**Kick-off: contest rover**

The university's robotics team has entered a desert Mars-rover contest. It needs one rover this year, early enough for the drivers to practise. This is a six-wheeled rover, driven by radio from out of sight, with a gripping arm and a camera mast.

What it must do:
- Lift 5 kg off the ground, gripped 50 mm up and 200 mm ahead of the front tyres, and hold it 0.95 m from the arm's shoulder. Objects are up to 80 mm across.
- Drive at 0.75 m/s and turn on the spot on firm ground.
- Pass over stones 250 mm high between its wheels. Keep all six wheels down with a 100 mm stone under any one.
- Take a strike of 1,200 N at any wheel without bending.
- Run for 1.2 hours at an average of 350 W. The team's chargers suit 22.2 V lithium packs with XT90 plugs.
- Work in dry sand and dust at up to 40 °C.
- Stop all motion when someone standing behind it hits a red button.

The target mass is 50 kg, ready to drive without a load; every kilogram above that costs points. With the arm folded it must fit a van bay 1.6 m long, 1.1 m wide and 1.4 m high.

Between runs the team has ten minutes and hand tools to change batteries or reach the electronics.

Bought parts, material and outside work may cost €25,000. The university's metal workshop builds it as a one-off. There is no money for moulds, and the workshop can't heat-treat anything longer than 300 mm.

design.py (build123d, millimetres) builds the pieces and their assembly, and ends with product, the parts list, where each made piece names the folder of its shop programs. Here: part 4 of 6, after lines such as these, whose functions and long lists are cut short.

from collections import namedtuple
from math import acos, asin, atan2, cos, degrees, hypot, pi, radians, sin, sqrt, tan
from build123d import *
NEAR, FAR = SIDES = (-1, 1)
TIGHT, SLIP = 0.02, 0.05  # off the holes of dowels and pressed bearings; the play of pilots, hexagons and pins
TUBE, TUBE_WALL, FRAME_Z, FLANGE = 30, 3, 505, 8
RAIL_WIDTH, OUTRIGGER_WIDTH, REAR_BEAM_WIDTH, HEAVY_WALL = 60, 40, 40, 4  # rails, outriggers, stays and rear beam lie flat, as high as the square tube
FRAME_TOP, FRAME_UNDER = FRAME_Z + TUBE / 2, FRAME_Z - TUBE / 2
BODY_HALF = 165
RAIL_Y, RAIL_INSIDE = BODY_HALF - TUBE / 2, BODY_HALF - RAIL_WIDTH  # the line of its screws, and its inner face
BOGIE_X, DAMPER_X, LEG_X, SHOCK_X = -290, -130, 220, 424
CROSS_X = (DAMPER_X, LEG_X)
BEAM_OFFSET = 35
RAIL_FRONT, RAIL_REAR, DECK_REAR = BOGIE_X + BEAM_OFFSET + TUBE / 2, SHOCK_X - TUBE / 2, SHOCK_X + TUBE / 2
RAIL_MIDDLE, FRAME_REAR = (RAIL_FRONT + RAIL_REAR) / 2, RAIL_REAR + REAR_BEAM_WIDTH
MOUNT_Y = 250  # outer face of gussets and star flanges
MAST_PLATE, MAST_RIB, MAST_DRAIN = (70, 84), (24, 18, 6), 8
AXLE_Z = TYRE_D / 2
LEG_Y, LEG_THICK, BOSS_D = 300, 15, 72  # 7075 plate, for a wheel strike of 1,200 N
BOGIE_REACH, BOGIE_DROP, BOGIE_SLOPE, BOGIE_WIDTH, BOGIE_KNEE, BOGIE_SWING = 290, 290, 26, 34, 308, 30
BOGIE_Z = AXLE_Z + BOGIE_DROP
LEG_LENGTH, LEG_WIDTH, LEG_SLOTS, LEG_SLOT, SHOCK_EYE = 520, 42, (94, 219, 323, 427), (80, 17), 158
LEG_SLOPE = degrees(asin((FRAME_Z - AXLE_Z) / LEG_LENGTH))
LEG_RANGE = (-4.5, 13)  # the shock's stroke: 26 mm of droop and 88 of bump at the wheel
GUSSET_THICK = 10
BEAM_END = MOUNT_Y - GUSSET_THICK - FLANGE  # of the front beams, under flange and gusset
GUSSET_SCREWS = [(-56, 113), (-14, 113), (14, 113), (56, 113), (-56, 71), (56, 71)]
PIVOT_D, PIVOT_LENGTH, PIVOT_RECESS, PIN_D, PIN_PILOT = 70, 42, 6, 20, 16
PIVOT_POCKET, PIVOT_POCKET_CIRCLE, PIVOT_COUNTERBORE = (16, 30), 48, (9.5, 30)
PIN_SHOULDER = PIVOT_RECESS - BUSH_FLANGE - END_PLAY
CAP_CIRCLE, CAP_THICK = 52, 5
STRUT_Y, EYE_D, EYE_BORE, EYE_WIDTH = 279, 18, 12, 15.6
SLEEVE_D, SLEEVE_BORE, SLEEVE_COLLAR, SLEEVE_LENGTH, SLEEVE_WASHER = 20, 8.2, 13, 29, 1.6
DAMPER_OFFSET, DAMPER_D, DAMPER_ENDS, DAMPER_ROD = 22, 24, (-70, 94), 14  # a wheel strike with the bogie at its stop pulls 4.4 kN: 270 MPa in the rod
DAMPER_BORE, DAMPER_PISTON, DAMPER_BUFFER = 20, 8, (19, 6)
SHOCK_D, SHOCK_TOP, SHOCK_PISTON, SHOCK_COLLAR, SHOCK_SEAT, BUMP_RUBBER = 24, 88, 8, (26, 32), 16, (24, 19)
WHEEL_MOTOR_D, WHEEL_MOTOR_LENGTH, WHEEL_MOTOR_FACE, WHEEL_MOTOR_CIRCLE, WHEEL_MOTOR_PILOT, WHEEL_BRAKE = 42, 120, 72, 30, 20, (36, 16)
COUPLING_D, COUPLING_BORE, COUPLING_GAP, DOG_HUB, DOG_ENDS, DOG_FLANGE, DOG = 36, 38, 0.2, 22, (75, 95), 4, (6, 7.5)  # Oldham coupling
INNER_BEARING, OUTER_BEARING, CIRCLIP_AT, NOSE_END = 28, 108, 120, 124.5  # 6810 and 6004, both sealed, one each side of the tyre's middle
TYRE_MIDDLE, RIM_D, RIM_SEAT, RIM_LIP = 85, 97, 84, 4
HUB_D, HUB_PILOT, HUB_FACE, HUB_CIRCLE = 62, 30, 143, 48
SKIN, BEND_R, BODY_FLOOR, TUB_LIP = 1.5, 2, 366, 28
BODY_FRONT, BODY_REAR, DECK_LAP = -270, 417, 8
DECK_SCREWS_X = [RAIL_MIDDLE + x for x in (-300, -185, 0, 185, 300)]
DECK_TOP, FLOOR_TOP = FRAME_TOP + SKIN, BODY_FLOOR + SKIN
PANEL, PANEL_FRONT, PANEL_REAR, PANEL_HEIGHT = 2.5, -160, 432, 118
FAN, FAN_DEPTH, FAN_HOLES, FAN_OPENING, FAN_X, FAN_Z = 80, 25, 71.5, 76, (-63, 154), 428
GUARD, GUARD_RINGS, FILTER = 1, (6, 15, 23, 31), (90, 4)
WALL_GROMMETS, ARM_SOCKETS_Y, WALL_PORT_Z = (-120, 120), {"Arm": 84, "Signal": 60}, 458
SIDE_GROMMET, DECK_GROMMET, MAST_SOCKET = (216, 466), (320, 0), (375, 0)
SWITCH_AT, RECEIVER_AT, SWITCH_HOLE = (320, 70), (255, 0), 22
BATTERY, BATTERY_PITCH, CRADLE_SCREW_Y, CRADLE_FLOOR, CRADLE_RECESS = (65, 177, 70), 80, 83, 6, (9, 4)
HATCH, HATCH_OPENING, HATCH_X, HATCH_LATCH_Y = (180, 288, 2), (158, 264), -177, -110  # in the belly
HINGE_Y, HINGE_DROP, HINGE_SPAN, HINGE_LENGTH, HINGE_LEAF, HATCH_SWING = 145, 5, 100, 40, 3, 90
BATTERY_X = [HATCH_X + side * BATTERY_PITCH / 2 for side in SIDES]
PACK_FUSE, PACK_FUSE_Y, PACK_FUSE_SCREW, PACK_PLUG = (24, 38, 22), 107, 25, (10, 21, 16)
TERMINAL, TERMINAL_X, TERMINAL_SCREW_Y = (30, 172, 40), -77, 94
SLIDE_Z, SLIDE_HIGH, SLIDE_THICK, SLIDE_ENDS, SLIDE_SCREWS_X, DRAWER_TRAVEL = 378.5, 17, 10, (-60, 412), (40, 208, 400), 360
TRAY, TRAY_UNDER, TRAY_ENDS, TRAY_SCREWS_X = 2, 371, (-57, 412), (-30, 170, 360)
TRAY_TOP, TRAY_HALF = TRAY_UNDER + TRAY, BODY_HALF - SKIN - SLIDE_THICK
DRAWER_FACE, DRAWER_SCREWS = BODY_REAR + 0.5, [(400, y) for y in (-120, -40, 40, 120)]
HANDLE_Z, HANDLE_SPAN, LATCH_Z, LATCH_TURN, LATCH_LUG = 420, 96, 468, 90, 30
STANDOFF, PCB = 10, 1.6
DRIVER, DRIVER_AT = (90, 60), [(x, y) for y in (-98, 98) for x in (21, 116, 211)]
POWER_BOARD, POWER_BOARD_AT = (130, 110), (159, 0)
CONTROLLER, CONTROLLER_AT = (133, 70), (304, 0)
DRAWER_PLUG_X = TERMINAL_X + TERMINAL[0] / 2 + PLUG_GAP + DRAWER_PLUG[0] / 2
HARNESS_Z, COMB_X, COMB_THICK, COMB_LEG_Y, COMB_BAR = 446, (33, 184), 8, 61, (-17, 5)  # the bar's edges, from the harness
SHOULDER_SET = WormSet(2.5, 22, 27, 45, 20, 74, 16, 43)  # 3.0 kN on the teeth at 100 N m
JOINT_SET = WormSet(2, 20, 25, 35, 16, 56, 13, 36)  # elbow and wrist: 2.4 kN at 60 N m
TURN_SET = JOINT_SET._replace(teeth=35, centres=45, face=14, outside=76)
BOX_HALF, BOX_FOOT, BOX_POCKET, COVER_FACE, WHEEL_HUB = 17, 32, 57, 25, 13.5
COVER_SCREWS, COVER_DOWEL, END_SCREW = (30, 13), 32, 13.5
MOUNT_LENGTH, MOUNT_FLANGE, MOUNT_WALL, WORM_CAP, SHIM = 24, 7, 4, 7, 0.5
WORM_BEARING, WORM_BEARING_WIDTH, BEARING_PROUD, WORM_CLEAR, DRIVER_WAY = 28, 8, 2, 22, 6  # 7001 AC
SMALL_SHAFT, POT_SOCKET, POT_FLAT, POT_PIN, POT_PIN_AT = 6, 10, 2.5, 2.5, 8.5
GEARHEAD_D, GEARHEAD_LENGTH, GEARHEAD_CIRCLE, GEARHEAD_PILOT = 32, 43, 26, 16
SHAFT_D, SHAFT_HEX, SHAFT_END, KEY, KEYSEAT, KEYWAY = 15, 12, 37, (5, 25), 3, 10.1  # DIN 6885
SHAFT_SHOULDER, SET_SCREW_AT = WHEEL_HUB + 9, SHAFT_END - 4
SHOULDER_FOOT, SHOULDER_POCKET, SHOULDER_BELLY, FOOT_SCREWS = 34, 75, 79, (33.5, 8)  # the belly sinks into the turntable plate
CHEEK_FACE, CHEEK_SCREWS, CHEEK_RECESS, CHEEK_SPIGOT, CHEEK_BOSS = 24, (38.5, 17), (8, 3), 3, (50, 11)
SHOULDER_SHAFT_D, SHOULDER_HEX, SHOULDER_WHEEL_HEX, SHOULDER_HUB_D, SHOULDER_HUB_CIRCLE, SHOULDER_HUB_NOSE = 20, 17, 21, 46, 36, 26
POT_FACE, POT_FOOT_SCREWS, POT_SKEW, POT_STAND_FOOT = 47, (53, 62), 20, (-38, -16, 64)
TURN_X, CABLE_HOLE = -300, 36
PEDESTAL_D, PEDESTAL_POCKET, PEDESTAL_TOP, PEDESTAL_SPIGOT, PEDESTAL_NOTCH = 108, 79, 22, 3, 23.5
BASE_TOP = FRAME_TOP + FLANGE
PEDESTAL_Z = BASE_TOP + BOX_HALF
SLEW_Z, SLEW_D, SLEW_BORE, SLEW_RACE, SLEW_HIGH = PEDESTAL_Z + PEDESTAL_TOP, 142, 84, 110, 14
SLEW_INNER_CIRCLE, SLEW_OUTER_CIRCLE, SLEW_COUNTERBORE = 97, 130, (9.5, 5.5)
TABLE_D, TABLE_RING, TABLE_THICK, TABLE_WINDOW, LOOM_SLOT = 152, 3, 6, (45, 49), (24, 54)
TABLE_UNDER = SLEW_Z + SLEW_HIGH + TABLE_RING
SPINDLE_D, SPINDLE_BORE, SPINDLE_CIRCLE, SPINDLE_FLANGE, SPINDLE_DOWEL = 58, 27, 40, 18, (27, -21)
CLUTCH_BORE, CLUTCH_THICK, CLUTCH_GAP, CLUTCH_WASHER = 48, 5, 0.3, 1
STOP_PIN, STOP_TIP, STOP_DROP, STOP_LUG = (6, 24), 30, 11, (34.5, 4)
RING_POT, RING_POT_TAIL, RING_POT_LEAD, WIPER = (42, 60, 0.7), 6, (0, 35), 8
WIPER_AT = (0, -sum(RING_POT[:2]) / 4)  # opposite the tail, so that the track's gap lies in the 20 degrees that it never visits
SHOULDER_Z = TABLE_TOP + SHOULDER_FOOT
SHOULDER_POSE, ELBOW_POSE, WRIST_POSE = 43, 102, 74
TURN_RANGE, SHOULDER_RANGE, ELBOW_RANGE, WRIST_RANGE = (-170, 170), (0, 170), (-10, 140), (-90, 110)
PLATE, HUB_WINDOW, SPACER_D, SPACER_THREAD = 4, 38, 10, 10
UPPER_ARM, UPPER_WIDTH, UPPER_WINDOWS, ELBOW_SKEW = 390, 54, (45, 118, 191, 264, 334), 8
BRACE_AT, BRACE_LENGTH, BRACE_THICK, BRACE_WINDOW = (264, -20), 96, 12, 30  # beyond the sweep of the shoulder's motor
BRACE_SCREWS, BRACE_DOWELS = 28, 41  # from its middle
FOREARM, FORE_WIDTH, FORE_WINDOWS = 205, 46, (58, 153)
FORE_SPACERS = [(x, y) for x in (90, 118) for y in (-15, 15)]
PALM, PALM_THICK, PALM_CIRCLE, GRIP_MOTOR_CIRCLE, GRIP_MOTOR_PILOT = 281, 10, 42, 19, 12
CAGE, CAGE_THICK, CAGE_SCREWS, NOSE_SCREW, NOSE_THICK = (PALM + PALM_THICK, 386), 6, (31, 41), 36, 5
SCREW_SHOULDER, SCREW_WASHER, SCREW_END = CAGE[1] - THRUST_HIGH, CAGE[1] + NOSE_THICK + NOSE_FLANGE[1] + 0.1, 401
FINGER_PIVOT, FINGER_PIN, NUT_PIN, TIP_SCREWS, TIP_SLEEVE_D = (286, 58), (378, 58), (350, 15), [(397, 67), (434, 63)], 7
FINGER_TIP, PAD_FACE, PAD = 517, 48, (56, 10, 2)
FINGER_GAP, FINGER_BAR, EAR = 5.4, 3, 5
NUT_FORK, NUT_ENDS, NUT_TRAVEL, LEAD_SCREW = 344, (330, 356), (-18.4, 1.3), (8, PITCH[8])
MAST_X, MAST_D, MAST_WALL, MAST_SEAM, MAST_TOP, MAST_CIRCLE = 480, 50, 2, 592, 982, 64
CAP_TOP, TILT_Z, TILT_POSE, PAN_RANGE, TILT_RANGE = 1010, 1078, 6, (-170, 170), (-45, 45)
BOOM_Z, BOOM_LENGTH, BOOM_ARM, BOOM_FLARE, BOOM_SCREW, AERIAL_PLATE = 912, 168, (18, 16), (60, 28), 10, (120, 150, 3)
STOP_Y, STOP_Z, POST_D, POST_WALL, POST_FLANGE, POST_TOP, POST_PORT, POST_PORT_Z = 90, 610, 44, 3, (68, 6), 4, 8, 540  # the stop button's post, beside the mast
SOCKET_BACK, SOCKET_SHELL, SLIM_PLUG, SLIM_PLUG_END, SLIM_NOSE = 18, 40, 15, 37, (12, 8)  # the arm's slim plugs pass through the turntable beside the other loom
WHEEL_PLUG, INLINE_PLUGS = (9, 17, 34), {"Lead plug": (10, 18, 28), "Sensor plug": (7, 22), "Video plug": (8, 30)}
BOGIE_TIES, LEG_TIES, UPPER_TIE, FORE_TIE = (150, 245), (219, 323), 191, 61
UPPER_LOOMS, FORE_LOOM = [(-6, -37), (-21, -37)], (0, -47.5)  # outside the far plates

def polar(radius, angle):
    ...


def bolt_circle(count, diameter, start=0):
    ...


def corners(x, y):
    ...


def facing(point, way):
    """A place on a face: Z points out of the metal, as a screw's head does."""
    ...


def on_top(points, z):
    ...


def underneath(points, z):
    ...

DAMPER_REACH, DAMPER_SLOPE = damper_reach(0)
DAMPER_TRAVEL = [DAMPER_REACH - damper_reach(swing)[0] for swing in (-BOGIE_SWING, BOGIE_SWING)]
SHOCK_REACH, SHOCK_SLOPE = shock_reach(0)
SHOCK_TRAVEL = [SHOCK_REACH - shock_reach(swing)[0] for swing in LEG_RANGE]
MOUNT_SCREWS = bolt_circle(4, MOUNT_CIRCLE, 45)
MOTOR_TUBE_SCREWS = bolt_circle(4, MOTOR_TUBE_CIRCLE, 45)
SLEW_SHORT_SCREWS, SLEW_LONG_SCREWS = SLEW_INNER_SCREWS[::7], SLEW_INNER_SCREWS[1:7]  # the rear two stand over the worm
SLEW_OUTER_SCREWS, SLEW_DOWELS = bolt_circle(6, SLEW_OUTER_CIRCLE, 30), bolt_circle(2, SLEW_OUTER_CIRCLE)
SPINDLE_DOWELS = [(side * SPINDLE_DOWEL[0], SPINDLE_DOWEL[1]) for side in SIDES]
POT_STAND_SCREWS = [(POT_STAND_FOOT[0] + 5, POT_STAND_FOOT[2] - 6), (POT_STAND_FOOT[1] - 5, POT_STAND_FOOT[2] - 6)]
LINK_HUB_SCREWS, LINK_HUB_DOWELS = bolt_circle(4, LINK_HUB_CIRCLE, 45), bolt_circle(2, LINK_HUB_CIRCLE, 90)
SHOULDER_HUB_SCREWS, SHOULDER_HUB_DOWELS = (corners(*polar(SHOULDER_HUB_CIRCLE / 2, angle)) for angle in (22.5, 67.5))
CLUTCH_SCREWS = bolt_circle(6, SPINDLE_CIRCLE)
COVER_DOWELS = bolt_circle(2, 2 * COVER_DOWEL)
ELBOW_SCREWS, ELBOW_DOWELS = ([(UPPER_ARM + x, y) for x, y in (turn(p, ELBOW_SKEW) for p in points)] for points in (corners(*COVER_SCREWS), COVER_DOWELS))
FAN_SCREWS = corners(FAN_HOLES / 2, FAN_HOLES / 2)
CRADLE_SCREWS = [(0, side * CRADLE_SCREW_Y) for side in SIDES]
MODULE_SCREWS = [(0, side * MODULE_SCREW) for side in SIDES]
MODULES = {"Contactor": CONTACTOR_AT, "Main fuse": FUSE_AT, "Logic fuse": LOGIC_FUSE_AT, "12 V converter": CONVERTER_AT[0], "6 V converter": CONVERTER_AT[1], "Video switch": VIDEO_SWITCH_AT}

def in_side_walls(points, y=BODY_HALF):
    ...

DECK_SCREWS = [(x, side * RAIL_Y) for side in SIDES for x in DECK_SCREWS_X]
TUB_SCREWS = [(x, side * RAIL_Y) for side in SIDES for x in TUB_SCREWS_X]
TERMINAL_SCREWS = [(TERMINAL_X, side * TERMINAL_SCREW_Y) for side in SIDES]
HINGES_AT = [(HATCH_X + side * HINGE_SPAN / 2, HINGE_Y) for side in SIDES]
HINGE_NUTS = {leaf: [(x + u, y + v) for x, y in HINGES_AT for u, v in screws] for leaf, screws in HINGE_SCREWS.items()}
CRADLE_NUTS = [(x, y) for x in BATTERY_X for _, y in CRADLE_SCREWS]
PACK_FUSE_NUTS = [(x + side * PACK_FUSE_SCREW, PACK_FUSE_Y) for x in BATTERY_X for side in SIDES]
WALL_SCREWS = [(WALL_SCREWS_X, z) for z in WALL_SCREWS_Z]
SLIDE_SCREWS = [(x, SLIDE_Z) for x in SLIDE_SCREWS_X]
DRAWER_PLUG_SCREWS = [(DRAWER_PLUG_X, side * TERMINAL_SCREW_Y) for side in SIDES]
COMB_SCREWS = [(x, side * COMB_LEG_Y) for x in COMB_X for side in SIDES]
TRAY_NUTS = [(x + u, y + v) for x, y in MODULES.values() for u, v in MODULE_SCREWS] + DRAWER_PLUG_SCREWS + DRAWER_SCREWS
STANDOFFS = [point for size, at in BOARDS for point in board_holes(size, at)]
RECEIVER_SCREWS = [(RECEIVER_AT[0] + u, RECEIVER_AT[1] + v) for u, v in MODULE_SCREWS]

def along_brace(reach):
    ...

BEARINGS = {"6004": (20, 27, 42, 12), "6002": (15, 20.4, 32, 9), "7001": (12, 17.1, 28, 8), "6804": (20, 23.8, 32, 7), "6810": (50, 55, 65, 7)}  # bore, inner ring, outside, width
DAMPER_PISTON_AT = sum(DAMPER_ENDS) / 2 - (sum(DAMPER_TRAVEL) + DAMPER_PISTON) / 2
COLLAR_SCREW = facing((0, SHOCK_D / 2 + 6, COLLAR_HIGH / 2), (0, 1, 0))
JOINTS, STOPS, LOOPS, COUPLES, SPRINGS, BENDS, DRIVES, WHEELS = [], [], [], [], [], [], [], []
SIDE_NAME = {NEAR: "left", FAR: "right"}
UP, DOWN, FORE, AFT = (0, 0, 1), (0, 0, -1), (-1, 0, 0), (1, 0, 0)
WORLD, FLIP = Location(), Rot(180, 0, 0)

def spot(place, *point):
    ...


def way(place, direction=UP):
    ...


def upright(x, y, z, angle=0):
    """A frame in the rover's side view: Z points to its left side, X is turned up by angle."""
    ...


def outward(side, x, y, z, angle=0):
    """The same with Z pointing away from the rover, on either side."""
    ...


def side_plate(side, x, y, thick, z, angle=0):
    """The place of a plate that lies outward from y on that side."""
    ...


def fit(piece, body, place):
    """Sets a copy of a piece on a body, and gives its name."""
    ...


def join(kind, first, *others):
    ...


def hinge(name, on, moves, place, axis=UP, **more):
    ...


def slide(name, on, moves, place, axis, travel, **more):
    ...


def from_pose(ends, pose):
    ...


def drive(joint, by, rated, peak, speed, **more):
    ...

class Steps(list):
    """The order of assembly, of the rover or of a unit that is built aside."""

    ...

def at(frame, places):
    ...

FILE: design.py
def build_frame(order):
    """TIG-welded in a jig, and sized for the 105 MPa that the welds leave. A strike of 1,200 N on one wheel or on both of a pair, with the leg or bogie at its stop,
    puts at most 85 MPa on the rails, the stays and the rear beam, 65 on the outriggers and 90 on the front beams."""
    across, middle = lambda x, y: Pos(x, y, FRAME_Z) * Rot(0, 0, 90), BODY_HALF - RAIL_WIDTH / 2
    rails = [order.add("Rail", "frame", Pos(RAIL_REAR, -middle, FRAME_Z) * Rot(0, 0, 180), 40)]
    crosses = [order.add("Cross tube", "frame", across(x, -RAIL_INSIDE), 40) for x in CROSS_X]
    rails += [order.add("Rail", "frame", Pos(RAIL_FRONT, middle, FRAME_Z), 40)]
    rear_beam = order.add("Rear beam", "frame", across(FRAME_REAR - REAR_BEAM_WIDTH / 2, FLANGE - MOUNT_Y), 40)
    beams = [order.add("Front beam", "frame", across(BOGIE_X + BEAM_OFFSET, -BEAM_END), 40)]
    for rail in rails:
        join("weld", rail, *crosses, rear_beam, beams[0])
    flanges = [order.add("Beam flange", "frame", side_plate(side, BOGIE_X, BEAM_END, FLANGE, BOGIE_Z), 20, (0, 0, -side)) for side in SIDES]
    beams += [order.add("Front beam", "frame", across(TURN_X - BEAM_OFFSET, -BEAM_END), 50)]  # clear of the looms' way
    base = order.add("Arm base", "frame", Pos(TURN_X, 0, FRAME_TOP), 20)
    for beam in beams:
        join("weld", beam, *flanges, base)
    for side, rail in zip(SIDES, rails):
        arms = []
        for x, flange, angle in zip(CROSS_X, ("Star flange", "Pivot flange"), (0, -LEG_SLOPE)):
            arms += [order.add("Outrigger", "frame", Pos(x, side * BODY_HALF, FRAME_Z) * Rot(0, 0, 90 * side), 20, AFT)]
            join("weld", arms[-1], rail, order.add(flange, "frame", outward(side, x, MOUNT_Y - FLANGE, FRAME_Z, angle), 20))
        join("weld", order.add("Frame stay", "frame", Pos(RAIL_FRONT, side * (BEAM_END - OUTRIGGER_WIDTH / 2), FRAME_Z), 50, DOWN), beams[0], arms[0])
        join("weld", rear_beam, order.add("Star flange", "frame", outward(side, SHOCK_X, MOUNT_Y - FLANGE, FRAME_Z), 20))
    plate = order.add("Mast plate", "frame", Pos(MAST_X, 0, FRAME_TOP - FLANGE), 20, AFT)
    join("weld", rear_beam, plate)
    join("weld", order.add("Mast rib", "frame", upright(FRAME_REAR, MAST_RIB[2] / 2, FRAME_TOP - FLANGE), 20, (0, -1, 0)), plate, rear_beam)
    for side, rail in zip(SIDES, rails):
        join("crimp", rail, *order.screws("Rivet nut M5", "frame", on_top([(x, side * RAIL_Y) for x in DECK_SCREWS_X], FRAME_TOP), 15))


def fit_latch(steps, name, body, place, thick):
    """A quarter-turn latch through a sheet; its own wave spring keeps it where it is turned."""
    barrel = steps.put([fit("Latch housing", body, place), fit("Latch spindle", name, place)], way(place), 20)
    steps.add("Panel nut M22", body, place * Pos(0, 0, -thick) * FLIP, 16)
    hinge(name, body, name, place, range=[0, LATCH_TURN], holds_by=barrel)
    STOPS.extend({"joint": name, "at": end, "between": barrel} for end in (0, LATCH_TURN))


def fit_cam(steps, piece, body, place, travel, then=None):
    steps.put([fit(piece, body, place)], way(place, DOWN), travel, then)
    steps.screws("Washer M4", body, [place * Pos(0, 0, -14) * FLIP], travel, then)
    steps.screws("Button screw M4x8", body, at(place, underneath([(0, 0)], -14.8)), travel, then)


def fit_connector(steps, plug, place, size):
    steps.put([fit(f"{plug} socket", "frame", place), fit(f"{plug} plug", "frame", place)], way(place), 22)
    steps.add(f"Panel nut M{size}", "frame", place * Pos(0, 0, -SKIN) * FLIP, 22)


def build_drawer():
    """No cable moves with it: its whole harness ends in one plug, and it is dead as soon as it is drawn."""
    steps = Steps()
    tray = steps.add("Drawer tray", "drawer", WORLD, 10)
    standoffs = [fit("Standoff M3x10", "drawer", place) for place in on_top(STANDOFFS, TRAY_UNDER)]
    join("press", tray, *steps.put(standoffs, DOWN, 15))
    steps.pressed("Clinch nut M4", "drawer", underneath(TRAY_NUTS, TRAY_UNDER), tray)
    for side in SIDES:
        place = outward(side, 0, TRAY_HALF, SLIDE_Z)
        members = steps.put([fit("Slide rail", "frame", place), fit("Slide runner", "drawer", place)], way(place), 15)
        steps.screws("Button screw M3x6", "drawer", at(place, underneath([(x, 0) for x in TRAY_SCREWS_X], -TRAY)))
    board_z = TRAY_UNDER + STANDOFF
    for piece, places in (("Driver board", DRIVER_AT), ("Power board", [POWER_BOARD_AT]), ("Controller", [CONTROLLER_AT])):
        steps.screws(piece, "drawer", on_top(places, board_z), 30)
    steps.screws("Button screw M3x6", "drawer", on_top(STANDOFFS, board_z + PCB))
    for piece, place in zip(MODULES, on_top(MODULES.values(), TRAY_TOP)):
        steps.add(piece, "drawer", place, 30)
        steps.screws("Button screw M4x8", "drawer", at(place, on_top(MODULE_SCREWS, 4)))
    steps.add("Drawer plug", "drawer", Pos(DRAWER_PLUG_X, 0, TRAY_TOP), 40)
    steps.screws("Button screw M4x8", "drawer", on_top(DRAWER_PLUG_SCREWS, TRAY_TOP + 4))
    for x in COMB_X:
        steps.add("Cable comb", "drawer", Location(Plane((x, 0, TRAY_TOP), x_dir=(0, 1, 0), z_dir=AFT)), 50, (0, 1, 0))
    steps.screws("Tapping screw 2.9x9.5", "drawer", underneath(COMB_SCREWS, TRAY_UNDER))

    front = Steps()
    front.add("Drawer front", "drawer", WORLD, 10)
    handle = Location(Plane((DRAWER_FACE + TRAY, 0, HANDLE_Z), x_dir=(0, 1, 0), z_dir=AFT))
    front.add("Drawer handle", "drawer", handle, 10)
    front.screws("Button screw M4x10", "drawer", at(handle, underneath(bolt_circle(2, HANDLE_SPAN), -TRAY)))
    latch = Location(Plane((DRAWER_FACE + TRAY, 0, LATCH_Z), x_dir=UP, z_dir=AFT))
    fit_latch(front, "latch", "drawer", latch, TRAY)
    fit_cam(front, "Latch cam", "latch", latch, 10)
    steps.unit("drawer front", front, UP, 30)
    steps.screws("Button screw M4x6", "drawer", on_top(DRAWER_SCREWS, TRAY_TOP + TRAY))

    slide("drawer", "frame", "drawer", Pos(DRAWER_FACE, 0, SLIDE_Z), AFT, (0, DRAWER_TRAVEL), after={"latch": LATCH_TURN})
    STOPS.extend({"joint": "drawer", "at": end, "between": members} for end in (0, DRAWER_TRAVEL))
    return steps


def build_hatch(order, tub):
    """One wing latch lets it down on two friction hinges, which hold it at any angle; the packs are then unplugged, unstrapped and charged on the bench."""
    steps, under = Steps(), BODY_FLOOR - HATCH[2]
    hatch = steps.add("Battery hatch", "hatch", Pos(0, 0, BODY_FLOOR), 10)
    steps.pressed("Clinch nut M4", "hatch", underneath(CRADLE_NUTS + PACK_FUSE_NUTS, under) + on_top(HINGE_NUTS["moving"], BODY_FLOOR), hatch)
    for place in on_top(HINGES_AT, BODY_FLOOR - HINGE_DROP):
        leaves = steps.put([fit("Fixed leaf", "frame", place), fit("Moving leaf", "hatch", place)], DOWN, 10)
    steps.screws("Button screw M4x8", "hatch", underneath(HINGE_NUTS["moving"], under - HINGE_LEAF))
    latch = Location(Plane((HATCH_X, HATCH_LATCH_Y, under), x_dir=(0, -1, 0), z_dir=DOWN))
    fit_latch(steps, "hatch latch", "hatch", latch, HATCH[2])
    for place in on_top([(x, 0) for x in BATTERY_X], BODY_FLOOR):
        holder = place * Pos(0, PACK_FUSE_Y) * Rot(0, 0, 90)
        steps.put([fit("Pack fuse", "hatch", holder), fit("Pack plug", "hatch", holder)], UP, 70)
        steps.screws("Button screw M4x8", "hatch", at(holder, on_top([(0, side * PACK_FUSE_SCREW) for side in SIDES], 4)))
        cradle = steps.add("Battery cradle", "hatch", place * Rot(0, 0, 90), 70)
        steps.screws("Button screw M4x6", "hatch", at(place, on_top(CRADLE_SCREWS, CRADLE_FLOOR - CRADLE_RECESS[1])))
        steps.wind("Battery strap", "hatch", [place], steps.add("Battery", "hatch", place * Pos(0, 0, CRADLE_FLOOR), 70), cradle)
    order.unit("battery hatch", steps, DOWN, 80)
    order.screws("Button screw M4x8", "frame", underneath(HINGE_NUTS["fixed"], BODY_FLOOR - HINGE_LEAF))
    fit_cam(order, "Hatch cam", "hatch latch", latch, 70, (0, 100, 100))
    hinge("hatch", "frame", "hatch", Pos(HATCH_X, HINGE_Y, BODY_FLOOR - HINGE_DROP), AFT, range=[0, HATCH_SWING], holds_by=leaves, after={"hatch latch": LATCH_TURN})
    STOPS.extend([{"joint": "hatch", "at": 0, "between": [hatch, tub]}, {"joint": "hatch", "at": HATCH_SWING, "between": [hatch, leaves[0]]}])


def build_body(order):
    """The near fans blow in and the far ones out. Deck, battery hatch and drawer can each be opened with the others in place."""
    steps = Steps()
    tub = steps.add("Tub", "frame", WORLD, 10)
    steps.pressed("Clinch nut M5", "frame", underneath(TUB_SCREWS, FRAME_UNDER - SKIN), tub)
    steps.pressed("Clinch nut M4", "frame", underneath(TERMINAL_SCREWS, BODY_FLOOR) + on_top(HINGE_NUTS["fixed"], FLOOR_TOP), tub)
    join("snap", tub, *steps.screws("Side cord grip", "frame", in_side_walls([SIDE_GROMMET]), 8))
    wall_steps = Steps()
    wall = wall_steps.add("Front wall", "frame", WORLD, 10)
    wall_steps.pressed("Clinch nut M4", "frame", [place * FLIP for place in in_side_walls(WALL_SCREWS, BODY_HALF - 2 * SKIN)], wall)
    for name, y in zip(("Left", "Right"), WALL_GROMMETS):
        join("snap", wall, wall_steps.add(f"{name} cord grip", "frame", Location(Plane((BODY_FRONT, y, WALL_PORT_Z), x_dir=(0, 1, 0), z_dir=FORE)), 8))
    for name, y in ARM_SOCKETS_Y.items():
        for side in SIDES:
            fit_connector(wall_steps, name, Location(Plane((BODY_FRONT, side * y, WALL_PORT_Z), x_dir=DOWN, z_dir=FORE)), SLIM_PLUG)
    steps.unit("front wall", wall_steps, FORE, 40)
    steps.screws("Button screw M4x6", "frame", in_side_walls(WALL_SCREWS))
    for place in (outward(side, x, BODY_HALF - SKIN, FAN_Z) for side in SIDES for x in FAN_X):
        steps.add("Fan guard", "frame", place, 40, DOWN)
        steps.put([fit(piece, "frame", place * Pos(0, 0, -GUARD)) for piece in ("Fan", "Fan motor")], way(place, DOWN), 40)
        steps.screws("Button screw M4x35", "frame", at(place, on_top(FAN_SCREWS, SKIN)))
        steps.screws("Locknut M4", "frame", at(place, underneath(FAN_SCREWS, -GUARD - FAN_DEPTH)), 12)
        join("glue", tub, steps.add("Filter mat", "frame", place * Pos(0, 0, SKIN), 15))  # by hook-and-loop tape, so that it pulls off to be cleaned
    steps.add("Terminal block", "frame", Pos(TERMINAL_X, 0, FLOOR_TOP), 140)
    steps.screws("Button screw M4x8", "frame", on_top(TERMINAL_SCREWS, FLOOR_TOP + 4))
    steps.unit("drawer", build_drawer(), AFT, 500)
    steps.screws("Button screw M4x5", "frame", in_side_walls(SLIDE_SCREWS))
    order.unit("tub", steps, DOWN, 60)
    order.screws("Cap screw M5x8", "frame", on_top(TUB_SCREWS, FRAME_UNDER + HEAVY_WALL), 40)
    build_hatch(order, tub)

    steps = Steps()
    deck = steps.add("Deck", "frame", Pos(0, 0, FRAME_TOP), 10)
    steps.pressed("Clinch nut M4", "frame", underneath(RECEIVER_SCREWS, FRAME_TOP), deck)
    join("snap", deck, steps.add("Deck cord grip", "frame", Pos(*DECK_GROMMET, DECK_TOP), 8))
    fit_connector(steps, "Mast", Pos(*MAST_SOCKET, DECK_TOP), SWITCH_HOLE)
    steps.add("Main switch", "frame", Pos(*SWITCH_AT, DECK_TOP), 40)
    steps.add("Panel nut M22", "frame", Pos(*SWITCH_AT, FRAME_TOP) * FLIP, 40)
    steps.add("Satellite receiver", "frame", Pos(*RECEIVER_AT, DECK_TOP), 10)
    steps.screws("Button screw M4x8", "frame", on_top(RECEIVER_SCREWS, DECK_TOP + 4))
    order.unit("deck", steps, UP, 60)
    order.add("Left panel", "frame", Pos(0, -RAIL_Y, DECK_TOP), 20)
    order.add("Right panel", "frame", Pos(0, RAIL_Y, DECK_TOP), 20)
    order.screws("Button screw M5x14", "frame", [Pos(x, y, DECK_TOP + PANEL * (x > PANEL_FRONT)) for x, y in DECK_SCREWS])


def fit_pivot(order, body, place):
    """The housing stays with the frame, and the pin turns with the leg."""
    steps = Steps()
    housing = steps.add("Pivot housing", "frame", place, 10)
    steps.pressed("Pivot bush", "frame", [place * Pos(0, 0, PIVOT_LENGTH), place * Pos(0, 0, PIVOT_RECESS) * FLIP], housing, 25)
    steps.add("Pivot pin", body, place, 62)
    steps.add("Washer M12", body, place * Pos(0, 0, PIN_SHOULDER) * FLIP, 22)
    steps.add("Locknut M12", body, place * Pos(0, 0, PIN_SHOULDER - 2.5) * FLIP, 20)
    order.unit(f"{body} pivot", steps, way(place), 25)
    order.screws("Cap screw M5x20", "frame", at(place, on_top(MOUNT_SCREWS, PIVOT_LENGTH - PIVOT_COUNTERBORE[1])), 70)


def bolt_eye(order, body, sleeve_place):
    order.add("Washer M8", body, sleeve_place * Pos(0, 0, SLEEVE_LENGTH), 5)
    order.screws("Button screw M8x40", body, [sleeve_place * Pos(0, 0, SLEEVE_LENGTH + SLEEVE_WASHER)])


def hang_leg(order, side, place, piece, body, leg_place, eye):
    """The leg goes on its pin, and the strut's lower eye is bolted behind it."""
    lower = outward(side, eye[0], LEG_Y, eye[2]) * FLIP
    order.add("Strut sleeve", body, lower, 25, DOWN)
    leg = order.add(piece, body, leg_place, 20, (0, 0, 1 if way(place) == way(leg_place) else -1))
    outside = LEG_Y + LEG_THICK - MOUNT_Y
    order.add("Cross cap", body, place * Pos(0, 0, outside), 10)
    order.screws("Button screw M5x25", body, at(place, on_top(bolt_circle(4, CAP_CIRCLE), outside + CAP_THICK)))
    bolt_eye(order, body, lower)
    return leg


def along_limb(side, x, z, slope, distances):
    """Places on a leg's inner face: X along the limb, Y up across it, Z outward."""
    across = polar(1, slope + 90 if abs(slope) < 90 else slope - 90)
    normal, up = Vector(0, side, 0), Vector(across[0], 0, across[1])
    return [Location(Plane((x + u, side * LEG_Y, z + v), x_dir=up.cross(normal), z_dir=normal)) for u, v in (polar(d, slope) for d in distances)]


def hang_strut(order, side, x, name, steps):
    """Its upper eye goes on a cross at the frame."""
    mount = outward(side, x, MOUNT_Y, FRAME_Z)
    order.add("Strut cross", "frame", mount, 10)
    order.screws("Countersunk screw M5x16", "frame", at(mount, on_top(MOUNT_SCREWS, FLANGE)))
    order.add("Strut sleeve", "frame", mount * Pos(0, 0, FLANGE), 10)
    order.unit(name, steps, way(mount), 60)
    bolt_eye(order, "frame", mount * Pos(0, 0, FLANGE))


def build_wheel(order, name, leg, side, place):
    """place lies on the leg's outer face, with Z along the axle. The bearings are 82 mm apart: a strike of 1,200 N anywhere on the tread puts 1.5 kN at most on either."""
    steps, along = Steps(), lambda z: place * Pos(0, 0, z)
    tube = steps.add("Motor tube", leg, place, 10)
    face = along(WHEEL_MOTOR_FACE)
    motor = steps.put([fit("Wheel motor", leg, face), fit("Wheel motor shaft", name, face)], way(place, DOWN), 115)
    steps.screws("Cap screw M3x10", leg, at(face, on_top(bolt_circle(4, WHEEL_MOTOR_CIRCLE), 4)), 50)
    steps.add("Drive dog", name, place, 55)
    steps.add("Spider", name, along(DOG_ENDS[1] + COUPLING_GAP), 35)
    unit = Steps()
    unit.bearing("6004", along(OUTER_BEARING), (leg, None), (name, unit.add("Axle", name, place, 10)), 50)
    steps.unit(f"{name} axle", unit, way(place), 35)
    join("snap", tube, steps.add("Circlip 42", leg, along(CIRCLIP_AT + 0.05), 45))
    order.unit(f"{name} drive", steps, way(place), 70)
    order.screws("Cap screw M5x22", leg, at(place, underneath(MOTOR_TUBE_SCREWS, -LEG_THICK)), 75, (-100, 0, 0))

    steps = Steps()
    rim = steps.add("Inner rim", name, place, 10)
    ring = steps.add("Bearing ring", name, place, 15, DOWN)
    join("press", rim, ring)
    steps.bearing("6810", along(INNER_BEARING), (name, ring), (leg, None), 15, DOWN)
    tyre = steps.add("Tyre", name, upright(*spot(place, 0, 0, TYRE_MIDDLE), 90), 120, (0, 0, -side))
    steps.add("Outer rim", name, place, 15)
    steps.add("Wheel hub", name, place, 35)
    steps.screws("Button screw M5x16", name, at(place, on_top(bolt_circle(4, HUB_CIRCLE), HUB_FACE)))
    order.unit(name, steps, way(place), 135)
    order.add("Thin nut M16", name, along(HUB_FACE), 12)
    hinge(name, leg, name, upright(*spot(place, 0, 0, TYRE_MIDDLE)))
    drive(name, motor, 12, 16, 420, brake=True)
    WHEELS.append([name, tyre])


def bogie_plug(side, end):
    """The plugs of the front and the middle wheel hang one over the other inside the gusset."""
    return Location(Plane((BOGIE_X - 12, side * 172, WALL_PORT_Z + end * (WHEEL_PLUG[0] + 1) / 2), x_dir=UP, z_dir=(0, side, 0)))


def leg_plug(side):
    x, z = SIDE_GROMMET
    return Location(Plane((x, side * 185, z), x_dir=AFT, z_dir=(0, side, -0.4))) * Pos(0, 0, 50) * Rot(0, 0, 90)


def build_side(order, side):
    word = SIDE_NAME[side]
    bogie, leg, outside = f"{word} bogie", f"{word} rear leg", LEG_Y + LEG_THICK

    pivot = outward(side, BOGIE_X, MOUNT_Y, BOGIE_Z)
    order.add("Gusset", "frame", side_plate(side, BOGIE_X, MOUNT_Y - GUSSET_THICK, GUSSET_THICK, BOGIE_Z), 10, (0, 0, -side))
    order.screws("Button screw M6x18", "frame", [facing((BOGIE_X + x, side * MOUNT_Y, BOGIE_Z + z), (0, side, 0)) for x, z in GUSSET_SCREWS])
    fit_pivot(order, bogie, pivot)
    axis = upright(BOGIE_X, side * LEG_Y, BOGIE_Z)
    hinge(bogie, "frame", bogie, axis, range=[-BOGIE_SWING, BOGIE_SWING], holds_by="load")

    clamp, steps = upright(DAMPER_X, side * STRUT_Y, FRAME_Z, DAMPER_SLOPE), Steps()
    tube, piston = f"{word} damper", f"{word} damper rod"
    buffers = [fit("Damper buffer", piston, clamp * Pos(DAMPER_PISTON_AT + x, -DAMPER_OFFSET) * Rot(0, 90, 0)) for x in (-DAMPER_BUFFER[1], DAMPER_PISTON)]
    case, piston_rod, *_ = steps.put([fit("Damper tube", tube, clamp), fit("Damper rod", piston, clamp), *buffers], UP, 10)
    join("press", piston_rod, *buffers)
    eye = clamp * Pos(-DAMPER_REACH, -DAMPER_OFFSET)
    hang_strut(order, side, DAMPER_X, tube, steps)
    plate = hang_leg(order, side, pivot, "Bogie", bogie, side_plate(side, BOGIE_X, LEG_Y, LEG_THICK, BOGIE_Z), spot(eye))
    for slope in (-BOGIE_SLOPE, BOGIE_SLOPE - 180):
        order.wind("Bogie tie", bogie, along_limb(side, BOGIE_X, BOGIE_Z, slope, BOGIE_TIES), plate)
    hinge(f"{tube} swivel", "frame", tube, clamp)
    slide(piston, tube, piston, eye, AFT, DAMPER_TRAVEL)
    LOOPS.append({"between": [piston, bogie], "at": spot(eye), "axis": way(eye)})
    STOPS.extend({"joint": bogie, "at": way * BOGIE_SWING, "between": [buffer, case]} for way, buffer in zip(SIDES, buffers))

    pivot = outward(side, LEG_X, MOUNT_Y, FRAME_Z, -LEG_SLOPE)
    fit_pivot(order, leg, pivot)
    axis = upright(LEG_X, side * LEG_Y, FRAME_Z, -LEG_SLOPE)
    hinge(leg, "frame", leg, axis, range=list(LEG_RANGE))

    x, _, z = spot(axis, SHOCK_EYE, 0, 0)
    eye, steps = upright(x, side * STRUT_Y, z, SHOCK_SLOPE), Steps()
    body, piston, along = f"{word} shock", f"{word} shock rod", lambda u: eye * Pos(u, 0, 0) * Rot(0, 90, 0)
    *shock, bumper = steps.put([fit("Shock body", body, eye), fit("Shock rod", piston, eye), fit("Bump rubber", piston, eye)], UP, 10)
    spring = steps.add("Shock spring", "frame", along(SHOCK_COLLAR[1]), SHOCK_REACH, DOWN)
    steps.add("Spring collar", body, along(SHOCK_COLLAR[0]), 45, DOWN)
    steps.screws("Set screw M3x6", body, [along(SHOCK_COLLAR[0]) * COLLAR_SCREW])
    hang_strut(order, side, SHOCK_X, body, steps)
    plate = hang_leg(order, side, pivot, "Rear leg", leg, side_plate(side, LEG_X, LEG_Y, LEG_THICK, FRAME_Z, -LEG_SLOPE), spot(eye))
    order.wind("Leg tie", leg, along_limb(side, LEG_X, FRAME_Z, -LEG_SLOPE, LEG_TIES), plate)
    hinge(f"{body} swivel", "frame", piston, eye * Pos(SHOCK_REACH, 0))
    slide(body, piston, body, eye, AFT, SHOCK_TRAVEL)
    LOOPS.append({"between": [body, leg], "at": spot(eye), "axis": way(eye)})
    STOPS.extend({"joint": leg, "at": end, "between": shock} for end in LEG_RANGE)
    BENDS.append([bumper, shock[0]])
    SPRINGS.append({"copy": spring, "from": [body, spot(along(SHOCK_COLLAR[1]))], "to": [piston, spot(along(SHOCK_REACH - SHOCK_SEAT))]})

    build_wheel(order, f"{word} front wheel", bogie, side, outward(side, BOGIE_X - BOGIE_REACH, outside, AXLE_Z))
    build_wheel(order, f"{word} middle wheel", bogie, side, outward(side, BOGIE_X + BOGIE_REACH, outside, AXLE_Z))
    build_wheel(order, f"{word} rear wheel", leg, side, outward(side, spot(axis, LEG_LENGTH, 0, 0)[0], outside, AXLE_Z, -LEG_SLOPE))
    for end in SIDES:
        order.put([fit("Wheel plug", "frame", bogie_plug(side, end))], FORE, 100)
    order.add("Wheel plug", "frame", leg_plug(side), 100, (0, 1, 0))


TABLE = Pos(TURN_X, 0, TABLE_UNDER)
TURN_BOX = Location(Plane((TURN_X, 0, PEDESTAL_Z), x_dir=(0, 1, 0), z_dir=DOWN))
SHOULDER_BOX = upright(TURN_X, 0, SHOULDER_Z)
UPPER = SHOULDER_BOX * Rot(0, 0, SHOULDER_POSE)
ELBOW_BOX = UPPER * Pos(UPPER_ARM, 0) * Rot(0, 180, 0) * Rot(0, 0, -ELBOW_SKEW)
FORE_ARM = UPPER * Pos(UPPER_ARM, 0) * Rot(0, 0, ELBOW_POSE)
WRIST_BOX = FORE_ARM * Pos(FOREARM, 0) * Rot(0, 0, WRIST_POSE)
HAND = WRIST_BOX * FLIP

ROLL = HAND * Location(Plane((0, 0, 0), x_dir=(0, 1, 0), z_dir=AFT))
SHOULDER_AXLE, ELBOW_AXLE, WRIST_AXLE = UPPER * FLIP, FORE_ARM * Rot(0, 180, 0), FORE_ARM * Pos(FOREARM, 0)  # Z to the potentiometer, X where its set screw is reached
ELBOW_BRACKET = UPPER * Pos(UPPER_ARM, 0) * Rot(0, 0, 180 + POT_SKEW) * FLIP
WRIST_BRACKET = HAND * Rot(0, 0, POT_SKEW) * FLIP
SHOULDER_POT, ELBOW_POT, WRIST_POT = SHOULDER_BOX * Rot(0, 180, 0), ELBOW_BRACKET * Rot(0, 0, -90), WRIST_BRACKET * Rot(0, 0, -90)
MAST, POST = Pos(MAST_X, 0, 0), Pos(MAST_X, STOP_Y, 0)
TILT = upright(MAST_X, 0, TILT_Z, TILT_POSE)
RADIOS = Location(Plane((MAST_X + BOOM_LENGTH, 0, BOOM_Z), x_dir=(0, 1, 0), z_dir=AFT))


def inline(piece, body, frame, middle, heading, thin=UP):
    """A plug in a lead; Z runs along the lead."""
    return piece, body, frame * Location(Plane(middle, x_dir=Vector(heading).cross(Vector(thin)).cross(Vector(heading)), z_dir=heading))


# Each loom parts from its leads at these, so that it can be drawn out without a tool
LEAD_PLUGS = {
    "shoulder": inline("Lead plug", "turntable", TABLE, (104, 0, 12), AFT),
    "shoulder pot": inline("Sensor plug", "turntable", TABLE, (30, 55, 43), UP, AFT),
    "hand": inline("Lead plug", "upper arm", UPPER, (UPPER_TIE - 7, *UPPER_LOOMS[1]), AFT),
    "elbow": inline("Lead plug", "upper arm", UPPER, (UPPER_TIE + 23, *UPPER_LOOMS[0]), AFT),
    "pan": inline("Sensor plug", "frame", MAST, (0, 0, MAST_TOP - 12), UP, AFT),
    "tilt": inline("Sensor plug", "frame", MAST, (20, -50, 940), (11, -1, 1)),
    "camera": inline("Sensor plug", "frame", MAST, (25, -52, 835), AFT),
    "Data": inline("Sensor plug", "frame", MAST, (70, -42, 810), AFT),
    "Video": inline("Video plug", "frame", MAST, (70, -42, 780), AFT),
}


def fit_plugs(order, names, direction):
    return order.put([fit(*LEAD_PLUGS[name]) for name in names], direction, 40)


def on_worm_axis(box, centres, x):
    return box * Location(Plane((x, centres, 0), x_dir=(0, -1, 0), z_dir=AFT))


def build_worm(steps, axis, body, box, gears, piece, wheel, ratio, phase=0):
    """The worm is screwed in along its wheel; then its bearings, shim, cap and gearmotor."""
    rotor, word, along = f"{axis} worm", axis.capitalize(), lambda x: on_worm_axis(box, gears.centres, x)
    spin, seat_end, aside = Rot(0, 0, phase), gears.end + BEARING_PROUD, way(box, (0, 0, -100))
    screw = fit(piece, rotor, along(0) * spin)
    steps.append({"put": [screw], "path": [way(box, (3 * gears.thread, 0, 0)), way(box, (80, 0, 0)), aside], "lead": pi * gears.module, "at": spot(along(0))})
    for end in (along(seat_end - WORM_BEARING_WIDTH), along(WORM_BEARING_WIDTH - seat_end) * FLIP):
        steps.bearing("7001", end, (body, None), (rotor, screw), 50)
    unit, cap, mount = Steps(), along(-gears.end) * FLIP, along(gears.end)
    unit.add("Worm cap", body, cap, 8)
    unit.add("Shim", body, cap * Pos(0, 0, BEARING_PROUD), 8, DOWN)
    steps.unit(f"{axis} cap", unit, way(cap), 8)
    steps.screws("Cap screw M3x12", body, at(cap, on_top(corners(END_SCREW, END_SCREW), WORM_CAP)), 150, aside)
    unit, face = Steps(), along(gears.end + MOUNT_LENGTH) * FLIP
    unit.add("Motor mount", body, mount, 10)
    shaft = along(gears.end + MOUNT_LENGTH) * spin * FLIP
    motor = unit.put([fit(f"{word} gearhead", body, face), fit(f"{word} motor shaft", rotor, shaft), fit(f"{word} motor", body, face)], way(mount), 25)
    unit.screws("Cap screw M3x10", body, at(face, on_top(bolt_circle(4, GEARHEAD_CIRCLE), MOUNT_WALL)), 42)
    steps.unit(f"{axis} motor", unit, way(mount), 42)
    steps.screws("Cap screw M3x12", body, at(mount, on_top(corners(END_SCREW, END_SCREW), MOUNT_FLANGE)), 170, aside)
    hinge(rotor, body, rotor, along(0))
    COUPLES.append({"follows": rotor, "drive": axis, "ratio": ratio, "between": [screw, wheel]})
    return motor[:2]


def mesh_phase(gears, box, shaft_place):
    x, y, _ = way(box.inverse() * shaft_place, AFT)
    return gears.teeth * (degrees(atan2(y, x)) - 90)


def fit_covers(steps, axis, body, box, link, cover, bearing):
    for side, face in zip(SIDES, (box, box * Rot(0, 180, 0))):
        unit = Steps()
        lid = unit.add(cover, body, face, 10)
        unit.bearing(bearing, face * Pos(0, 0, SHAFT_SHOULDER - BEARINGS[bearing][3]), (body, lid), (link, None), 15, DOWN)
        steps.unit(f"{axis} {SIDE_NAME[side]} cover", unit, way(face), 28)


def through(points, face):
    return on_top(points, face) + underneath(points, -face)


def joint_box(steps, axis, body, box, wheel_place, shaft_place):
    """Elbow and wrist: housing, covers and worm belong to body; wheel and shaft turn with the forearm."""
    housing = steps.add("Worm housing", body, box, 10)
    steps.pressed("Dowel 4x20", body, at(box, through(COVER_DOWELS, COVER_FACE + PLATE - 20)), housing)
    unit = Steps()
    unit.add("Pitch shaft", "forearm", shaft_place, 10)
    for angle in (0, 180):
        unit.add("Key 5x25", "forearm", shaft_place * Rot(0, 0, angle), 8, AFT)
    wheel = unit.add("Joint wheel", "forearm", wheel_place, 55)
    steps.unit(f"{axis} shaft", unit, way(box), 70)
    fit_covers(steps, axis, body, box, "forearm", "Gearbox cover", "6002")
    return build_worm(steps, axis, body, box, JOINT_SET, "Worm", wheel, -JOINT_SET.teeth, mesh_phase(JOINT_SET, box, wheel_place))


def shoulder_box(steps):
    steps.add("Shoulder housing", "turntable", SHOULDER_BOX, 10)
    unit = Steps()
    unit.add("Shoulder shaft", "upper arm", SHOULDER_AXLE, 10)
    wheel = unit.add("Shoulder wheel", "upper arm", UPPER, 55)
    steps.unit("shoulder shaft", unit, way(SHOULDER_BOX), 60)
    fit_covers(steps, "shoulder", "turntable", SHOULDER_BOX, "upper arm", "Shoulder cheek", "6004")
    steps.screws("Button screw M4x14", "turntable", at(SHOULDER_BOX, through(corners(*CHEEK_SCREWS), CHEEK_FACE - CHEEK_RECESS[1])))
    phase = mesh_phase(SHOULDER_SET, SHOULDER_BOX, UPPER)
    return build_worm(steps, "shoulder", "turntable", SHOULDER_BOX, SHOULDER_SET, "Shoulder worm", wheel, SHOULDER_SET.teeth, phase)


def both_faces(place):
    return place, place * FLIP


def fit_hub(steps, piece, body, face, across_flats, screw):
    hub = steps.add(piece, body, face, 20)
    steps.screws(f"Set screw M4x{screw}", body, [face * facing((-(across_flats - SLIP) / 2 - screw, 0, SET_SCREW_AT), FORE)], screw + 4)
    return hub


def fit_shoulder_hub(steps, face):
    hub = fit_hub(steps, "Shoulder hub", "upper arm", face, SHOULDER_HEX, 12)
    steps.pressed("Dowel 4x12", "upper arm", at(face, on_top(SHOULDER_HUB_DOWELS, COVER_FACE)), hub)
    steps.screws("Button screw M4x12", "upper arm", at(face, on_top(SHOULDER_HUB_SCREWS, SHAFT_END)))


def fit_forearm_hubs(steps, axis):
    for face in both_faces(axis):
        hub = fit_hub(steps, "Forearm hub", "forearm", face, SHAFT_HEX, 10)
        steps.pressed("Dowel 5x12", "forearm", at(face, on_top(LINK_HUB_DOWELS, COVER_FACE + PLATE)), hub)


def fit_pot(order, name, piece, body, link, bracket, axis, shaft, screws):
    """Its shaft slides into the joint's, which centres it while the bracket is screwed fast; a set screw on the flat then drives it and fixes the zero."""
    steps, face, on_stand = Steps(), Pos(0, 0, POT_FACE + SKIN), piece == "Pot stand"
    steps.add(piece, body, bracket, 10)
    steps.put([fit("Potentiometer", body, axis * face), fit("Potentiometer shaft", link, shaft * face)], way(axis), 22)
    steps.add("Panel nut M10", body, axis * Pos(0, 0, POT_FACE) * FLIP, 20)
    order.unit(f"{name} potentiometer", steps, way(axis), 15)
    order.screws("Button screw M3x6" if on_stand else "Button screw M3x5", body, screws)
    length = 5 if on_stand else 3
    order.screws(f"Set screw M3x{length}", link, [shaft * facing((POT_FLAT + length, 0, SET_SCREW_AT), AFT)], 25)


def build_turntable(order, shoulder):
    """A ring potentiometer under the clutch reads the turntable itself, so that a slip is seen at once and loses no zero."""
    base, ring, middle = (Pos(TURN_X, 0, z) for z in (BASE_TOP, SLEW_Z, PEDESTAL_Z))
    join("glue", "Arm base-1", order.add("Ring potentiometer", "frame", base, 10), order.add("Foot felt", "frame", base * Pos(0, 0, -FLANGE), 15))
    pedestal = order.add("Pedestal", "frame", TURN_BOX, 15, DOWN)
    order.pressed("Stop pin", "frame", [middle * facing((-STOP_TIP, 0, -STOP_DROP), FORE)], pedestal, 26)
    _, outer = order.put([fit("Slewing ring inner", "frame", ring), fit("Slewing ring outer", "turntable", ring)], UP, 10)
    for piece, points in (("Cap screw M5x55", SLEW_LONG_SCREWS), ("Cap screw M5x16", SLEW_SHORT_SCREWS)):
        order.screws(piece, "frame", at(ring, on_top(points, SLEW_HIGH - SLEW_COUNTERBORE[1])), 65)
    join("glue", pedestal, order.add("Top felt", "frame", ring * Pos(0, 0, PEDESTAL_SPIGOT), 20))
    order.pressed("Dowel 5x20", "turntable", at(TABLE, on_top(SLEW_DOWELS, TABLE_THICK - 20)), outer)
    order.add("Turntable ring", "turntable", TABLE * Pos(0, 0, -TABLE_RING), 15)

    steps = Steps()
    spindle = steps.add("Turntable spindle", "turntable", TABLE, 10)
    steps.pressed("Dowel 5x16", "turntable", at(TABLE, on_top(SPINDLE_DOWELS, TABLE_THICK - 16)), spindle)
    steps.add("Turntable plate", "turntable", TABLE, 10)
    steps.unit("shoulder", shoulder, UP, 15)
    steps.screws("Cap screw M5x30", "turntable", at(TABLE, underneath(corners(*FOOT_SCREWS), -SPINDLE_FLANGE)), 60)
    wheel = steps.add("Turntable wheel", "turntable", middle, 20, DOWN)
    clutch, unit = middle * Pos(0, 0, -TURN_SET.face / 2 - CLUTCH_THICK), Steps()
    steps.add("Loom bush", "turntable", clutch * Pos(0, 0, CLUTCH_THICK), 10, DOWN)
    unit.add("Clutch ring", "turntable", clutch, 10)
    unit.add("Wiper", "turntable", base * Pos(*WIPER_AT, RING_POT[2]), 10, DOWN)
    steps.unit("clutch ring", unit, DOWN, 60)
    steps.screws("Conical washer M4", "turntable", at(clutch, underneath(CLUTCH_SCREWS, 0)), 55)
    steps.screws("Button screw M4x16", "turntable", at(clutch, underneath(CLUTCH_SCREWS, -CLUTCH_WASHER)), 70)
    order.unit("turntable", steps, UP, 110)
    order.screws("Button screw M6x20", "turntable", at(TABLE, on_top(SLEW_OUTER_SCREWS, TABLE_THICK)))
    hinge("turntable", "frame", "turntable", TABLE, range=list(TURN_RANGE))
    drive("turntable", build_worm(order, "turntable", "frame", TURN_BOX, TURN_SET, "Worm", wheel, -TURN_SET.teeth), 30, 45, 30, brake=True)


def build_arm(order):
    """A joint's rated torque is its motor's, at 70% through the gearhead and 50% through the worm; the current limit of its bridge sets the peak.
    The worms needn't lock themselves: each motor has a brake that springs shut without power. Each far plate is screwed fast before more is hung on it."""
    plates = lambda frame, inner: (frame * Pos(0, 0, inner), frame * Pos(0, 0, -inner - PLATE))
    outside, steps = COVER_FACE + PLATE, Steps()
    motor = shoulder_box(steps)
    build_turntable(order, steps)
    hinge("shoulder", "turntable", "upper arm", SHOULDER_BOX, range=from_pose(SHOULDER_RANGE, SHOULDER_POSE))
    drive("shoulder", motor, 100, 115, 16, brake=True)

    (near, far), (near_face, far_face) = plates(UPPER, COVER_FACE), both_faces(UPPER)
    upper_plate = order.add("Upper arm plate", "upper arm", far, 20, DOWN)
    fit_shoulder_hub(order, far_face)
    steps = Steps()
    motor = joint_box(steps, "elbow", "upper arm", ELBOW_BOX, FORE_ARM, ELBOW_AXLE)
    order.unit("elbow", steps, way(UPPER), 100)
    order.screws("Button screw M4x22", "upper arm", at(UPPER, underneath(ELBOW_SCREWS, -outside)))
    steps = Steps()
    brace = steps.add("Upper arm brace", "upper arm", UPPER * Pos(*BRACE_AT) * Rot(90, 0, 0) * Pos(0, 0, -BRACE_THICK / 2), 10)
    steps.pressed("Dowel 4x12", "upper arm", at(UPPER, through(along_brace(BRACE_DOWELS), outside - 12)), brace)
    order.unit("brace", steps, way(UPPER), 100)
    order.screws("Button screw M4x12", "upper arm", at(UPPER, underneath(along_brace(BRACE_SCREWS), -outside)))
    order.add("Upper arm plate", "upper arm", near, 20)
    fit_shoulder_hub(order, near_face)
    order.screws("Button screw M4x22", "upper arm", at(UPPER, on_top(ELBOW_SCREWS, outside)))
    order.screws("Button screw M4x12", "upper arm", at(UPPER, on_top(along_brace(BRACE_SCREWS), outside)))
    stand = TABLE * Pos(0, 0, TABLE_THICK)
    fit_pot(order, "shoulder", "Pot stand", "turntable", "upper arm", stand, SHOULDER_POT, SHOULDER_AXLE, at(stand, on_top(POT_STAND_SCREWS, SKIN)))
    fit_forearm_hubs(order, ELBOW_AXLE)
    hinge("elbow", "upper arm", "forearm", FORE_ARM, range=from_pose(ELBOW_RANGE, ELBOW_POSE))
    drive("elbow", motor, 60, 90, 16, brake=True)

    steps = Steps()
    motor = joint_box(steps, "wrist", "hand", WRIST_BOX, WRIST_AXLE, WRIST_AXLE)
    for place, direction, screws in zip(plates(HAND, COVER_FACE), (UP, DOWN), (on_top(corners(*COVER_SCREWS), outside), underneath(corners(*COVER_SCREWS), -outside))):
        steps.add("Hand plate", "hand", place, 15, direction)
        steps.screws("Button screw M4x22", "hand", at(HAND, screws))
    fit_forearm_hubs(steps, WRIST_AXLE)
    near, far = plates(FORE_ARM, SHAFT_END)
    far_screws = lambda frame, points: order.screws("Button screw M4x12", "forearm", at(frame, underneath(points, -SHAFT_END - PLATE)))
    fore_plate = order.add("Forearm plate", "forearm", far, 10, DOWN)
    far_screws(FORE_ARM, LINK_HUB_SCREWS)
    order.unit("wrist", steps, way(FORE_ARM), 100)
    far_screws(WRIST_AXLE, LINK_HUB_SCREWS)
    for point in FORE_SPACERS:
        order.add("Forearm spacer", "forearm", FORE_ARM * Pos(*point), 80)
        far_screws(FORE_ARM, [point])
    order.add("Forearm plate", "forearm", near, 10)
    order.screws("Button screw M4x12", "forearm", at(FORE_ARM, on_top([(x + u, v) for x in (0, FOREARM) for u, v in LINK_HUB_SCREWS] + FORE_SPACERS, SHAFT_END + PLATE)))
    for name, body, bracket, pot, shaft in (("elbow", "upper arm", ELBOW_BRACKET, ELBOW_POT, ELBOW_AXLE), ("wrist", "hand", WRIST_BRACKET, WRIST_POT, WRIST_AXLE)):
        fit_pot(order, name, "Pot bracket", body, "forearm", bracket, pot, shaft, at(bracket, on_top([(x, 0) for x in POT_FOOT_SCREWS], outside + SKIN)))
    *_, hand_plug = fit_plugs(order, ["shoulder", "shoulder pot", "elbow", "hand"], (0, 1, 0))
    order.wind("Upper arm tie", "upper arm", [UPPER * Pos(UPPER_TIE, 0)], upper_plate, hand_plug)
    order.wind("Forearm tie", "forearm", [FORE_ARM * Pos(FORE_TIE, 0)], fore_plate)
    hinge("wrist", "forearm", "hand", WRIST_BOX, range=from_pose(WRIST_RANGE, WRIST_POSE))
    drive("wrist", motor, 35, 50, 25, brake=True)


def build_gripper():
    steps, along = Steps(), lambda z: ROLL * Pos(0, 0, z)
    steps.add("Palm", "gripper", ROLL, 10)
    motor = steps.put([fit("Grip motor", "gripper", along(PALM)), fit("Grip motor shaft", "grip screw", along(PALM))], way(ROLL, DOWN), 25)
    steps.screws("Cap screw M3x16", "gripper", at(ROLL, on_top(bolt_circle(2, GRIP_MOTOR_CIRCLE, 90), CAGE[0])))
    screw = steps.add("Lead screw", "grip screw", ROLL, 15)
    radial = lambda angle: ROLL * Rot(0, 0, angle) * Location(Plane((0, 0, 0), x_dir=UP, z_dir=(0, 1, 0)))
    link_angle = degrees(atan2(FINGER_PIN[1] - NUT_PIN[1], FINGER_PIN[0] - NUT_PIN[0]))
    outer = FINGER_GAP / 2 + FINGER_BAR

    unit = Steps()
    nut_name = unit.add("Grip nut", "grip nut", ROLL, 10)
    for k in range(3):
        link = radial(120 * k) * Pos(*NUT_PIN)
        unit.add("Finger link", f"link {k + 1}", link * Rot(0, 0, link_angle) * Pos(0, 0, -EAR / 2), 20, AFT)
        unit.pressed("Dowel 4x12", "grip nut", [link * Pos(0, 0, -6)], nut_name, 13)
        hinge(f"link {k + 1}", "grip nut", f"link {k + 1}", link)
    steps.unit("grip nut", unit, way(ROLL), 80)
    for k in range(3):
        steps.add("Cage plate", "gripper", radial(120 * k + 60), 30, (0, 1, 0))
    steps.screws("Cap screw M3x16", "gripper", at(ROLL, underneath([p for r in CAGE_SCREWS for p in bolt_circle(3, 2 * r, 60)], PALM)))
    steps.put([fit("Thrust bearing shaft washer", "grip screw", along(CAGE[1])), fit("Thrust bearing housing washer", "gripper", along(CAGE[1]))], way(ROLL), 22)
    unit = Steps()
    nose = unit.add("Nose plate", "gripper", along(CAGE[1]), 10)
    unit.pressed("Nose bush", "gripper", [along(CAGE[1] + NOSE_THICK)], nose, 8)
    steps.unit("nose plate", unit, way(ROLL), 18)
    steps.screws("Button screw M3x12", "gripper", at(ROLL, on_top(bolt_circle(3, 2 * NOSE_SCREW, 60), CAGE[1] + NOSE_THICK)))
    steps.add("Washer M5", "grip screw", along(SCREW_WASHER), 12)
    steps.add("Locknut M5", "grip screw", along(SCREW_WASHER + 1), 12)

    for k in range(3):
        finger, frame, unit = f"finger {k + 1}", radial(120 * k), Steps()
        tip = unit.add("Fingertip", finger, frame, 10)
        pad = frame * Pos(FINGER_TIP, PAD_FACE + PAD[2]) * Rot(90, 0, 0)
        join("glue", tip, unit.add("Finger pad", finger, pad, 5))
        unit.screws("Tip sleeve", finger, at(frame, on_top(TIP_SCREWS, 0)), 10)
        bars = [unit.add("Finger bar", finger, frame * Pos(0, 0, z), 8, direction) for z, direction in ((FINGER_GAP / 2, UP), (-outer, DOWN))]
        unit.screws("Button screw M3x16", finger, at(frame, on_top(TIP_SCREWS, outer)))
        unit.screws("Locknut M3", finger, at(frame, underneath(TIP_SCREWS, -outer)), 7)
        steps.unit(finger, unit, way(frame, (0, 1, 0)), 30)
        for pin in steps.screws("Dowel 4x12", finger, at(frame, on_top([FINGER_PIVOT, FINGER_PIN], -6)), 13):
            join("press", pin, *bars)
        hinge(finger, "gripper", finger, frame * Pos(*FINGER_PIVOT))
        LOOPS.append({"between": [f"link {k + 1}", finger], "at": spot(frame, *FINGER_PIN, 0), "axis": way(frame)})
    slide("grip", "gripper", "grip nut", along(NUT_PIN[0]), UP, NUT_TRAVEL)
    hinge("grip screw", "gripper", "grip screw", along(PALM))
    COUPLES.append({"follows": "grip screw", "drive": "grip", "ratio": -360 / LEAD_SCREW[1], "between": [screw, nut_name]})
    drive("grip", motor, 850, 1300, 2.7)
    return steps
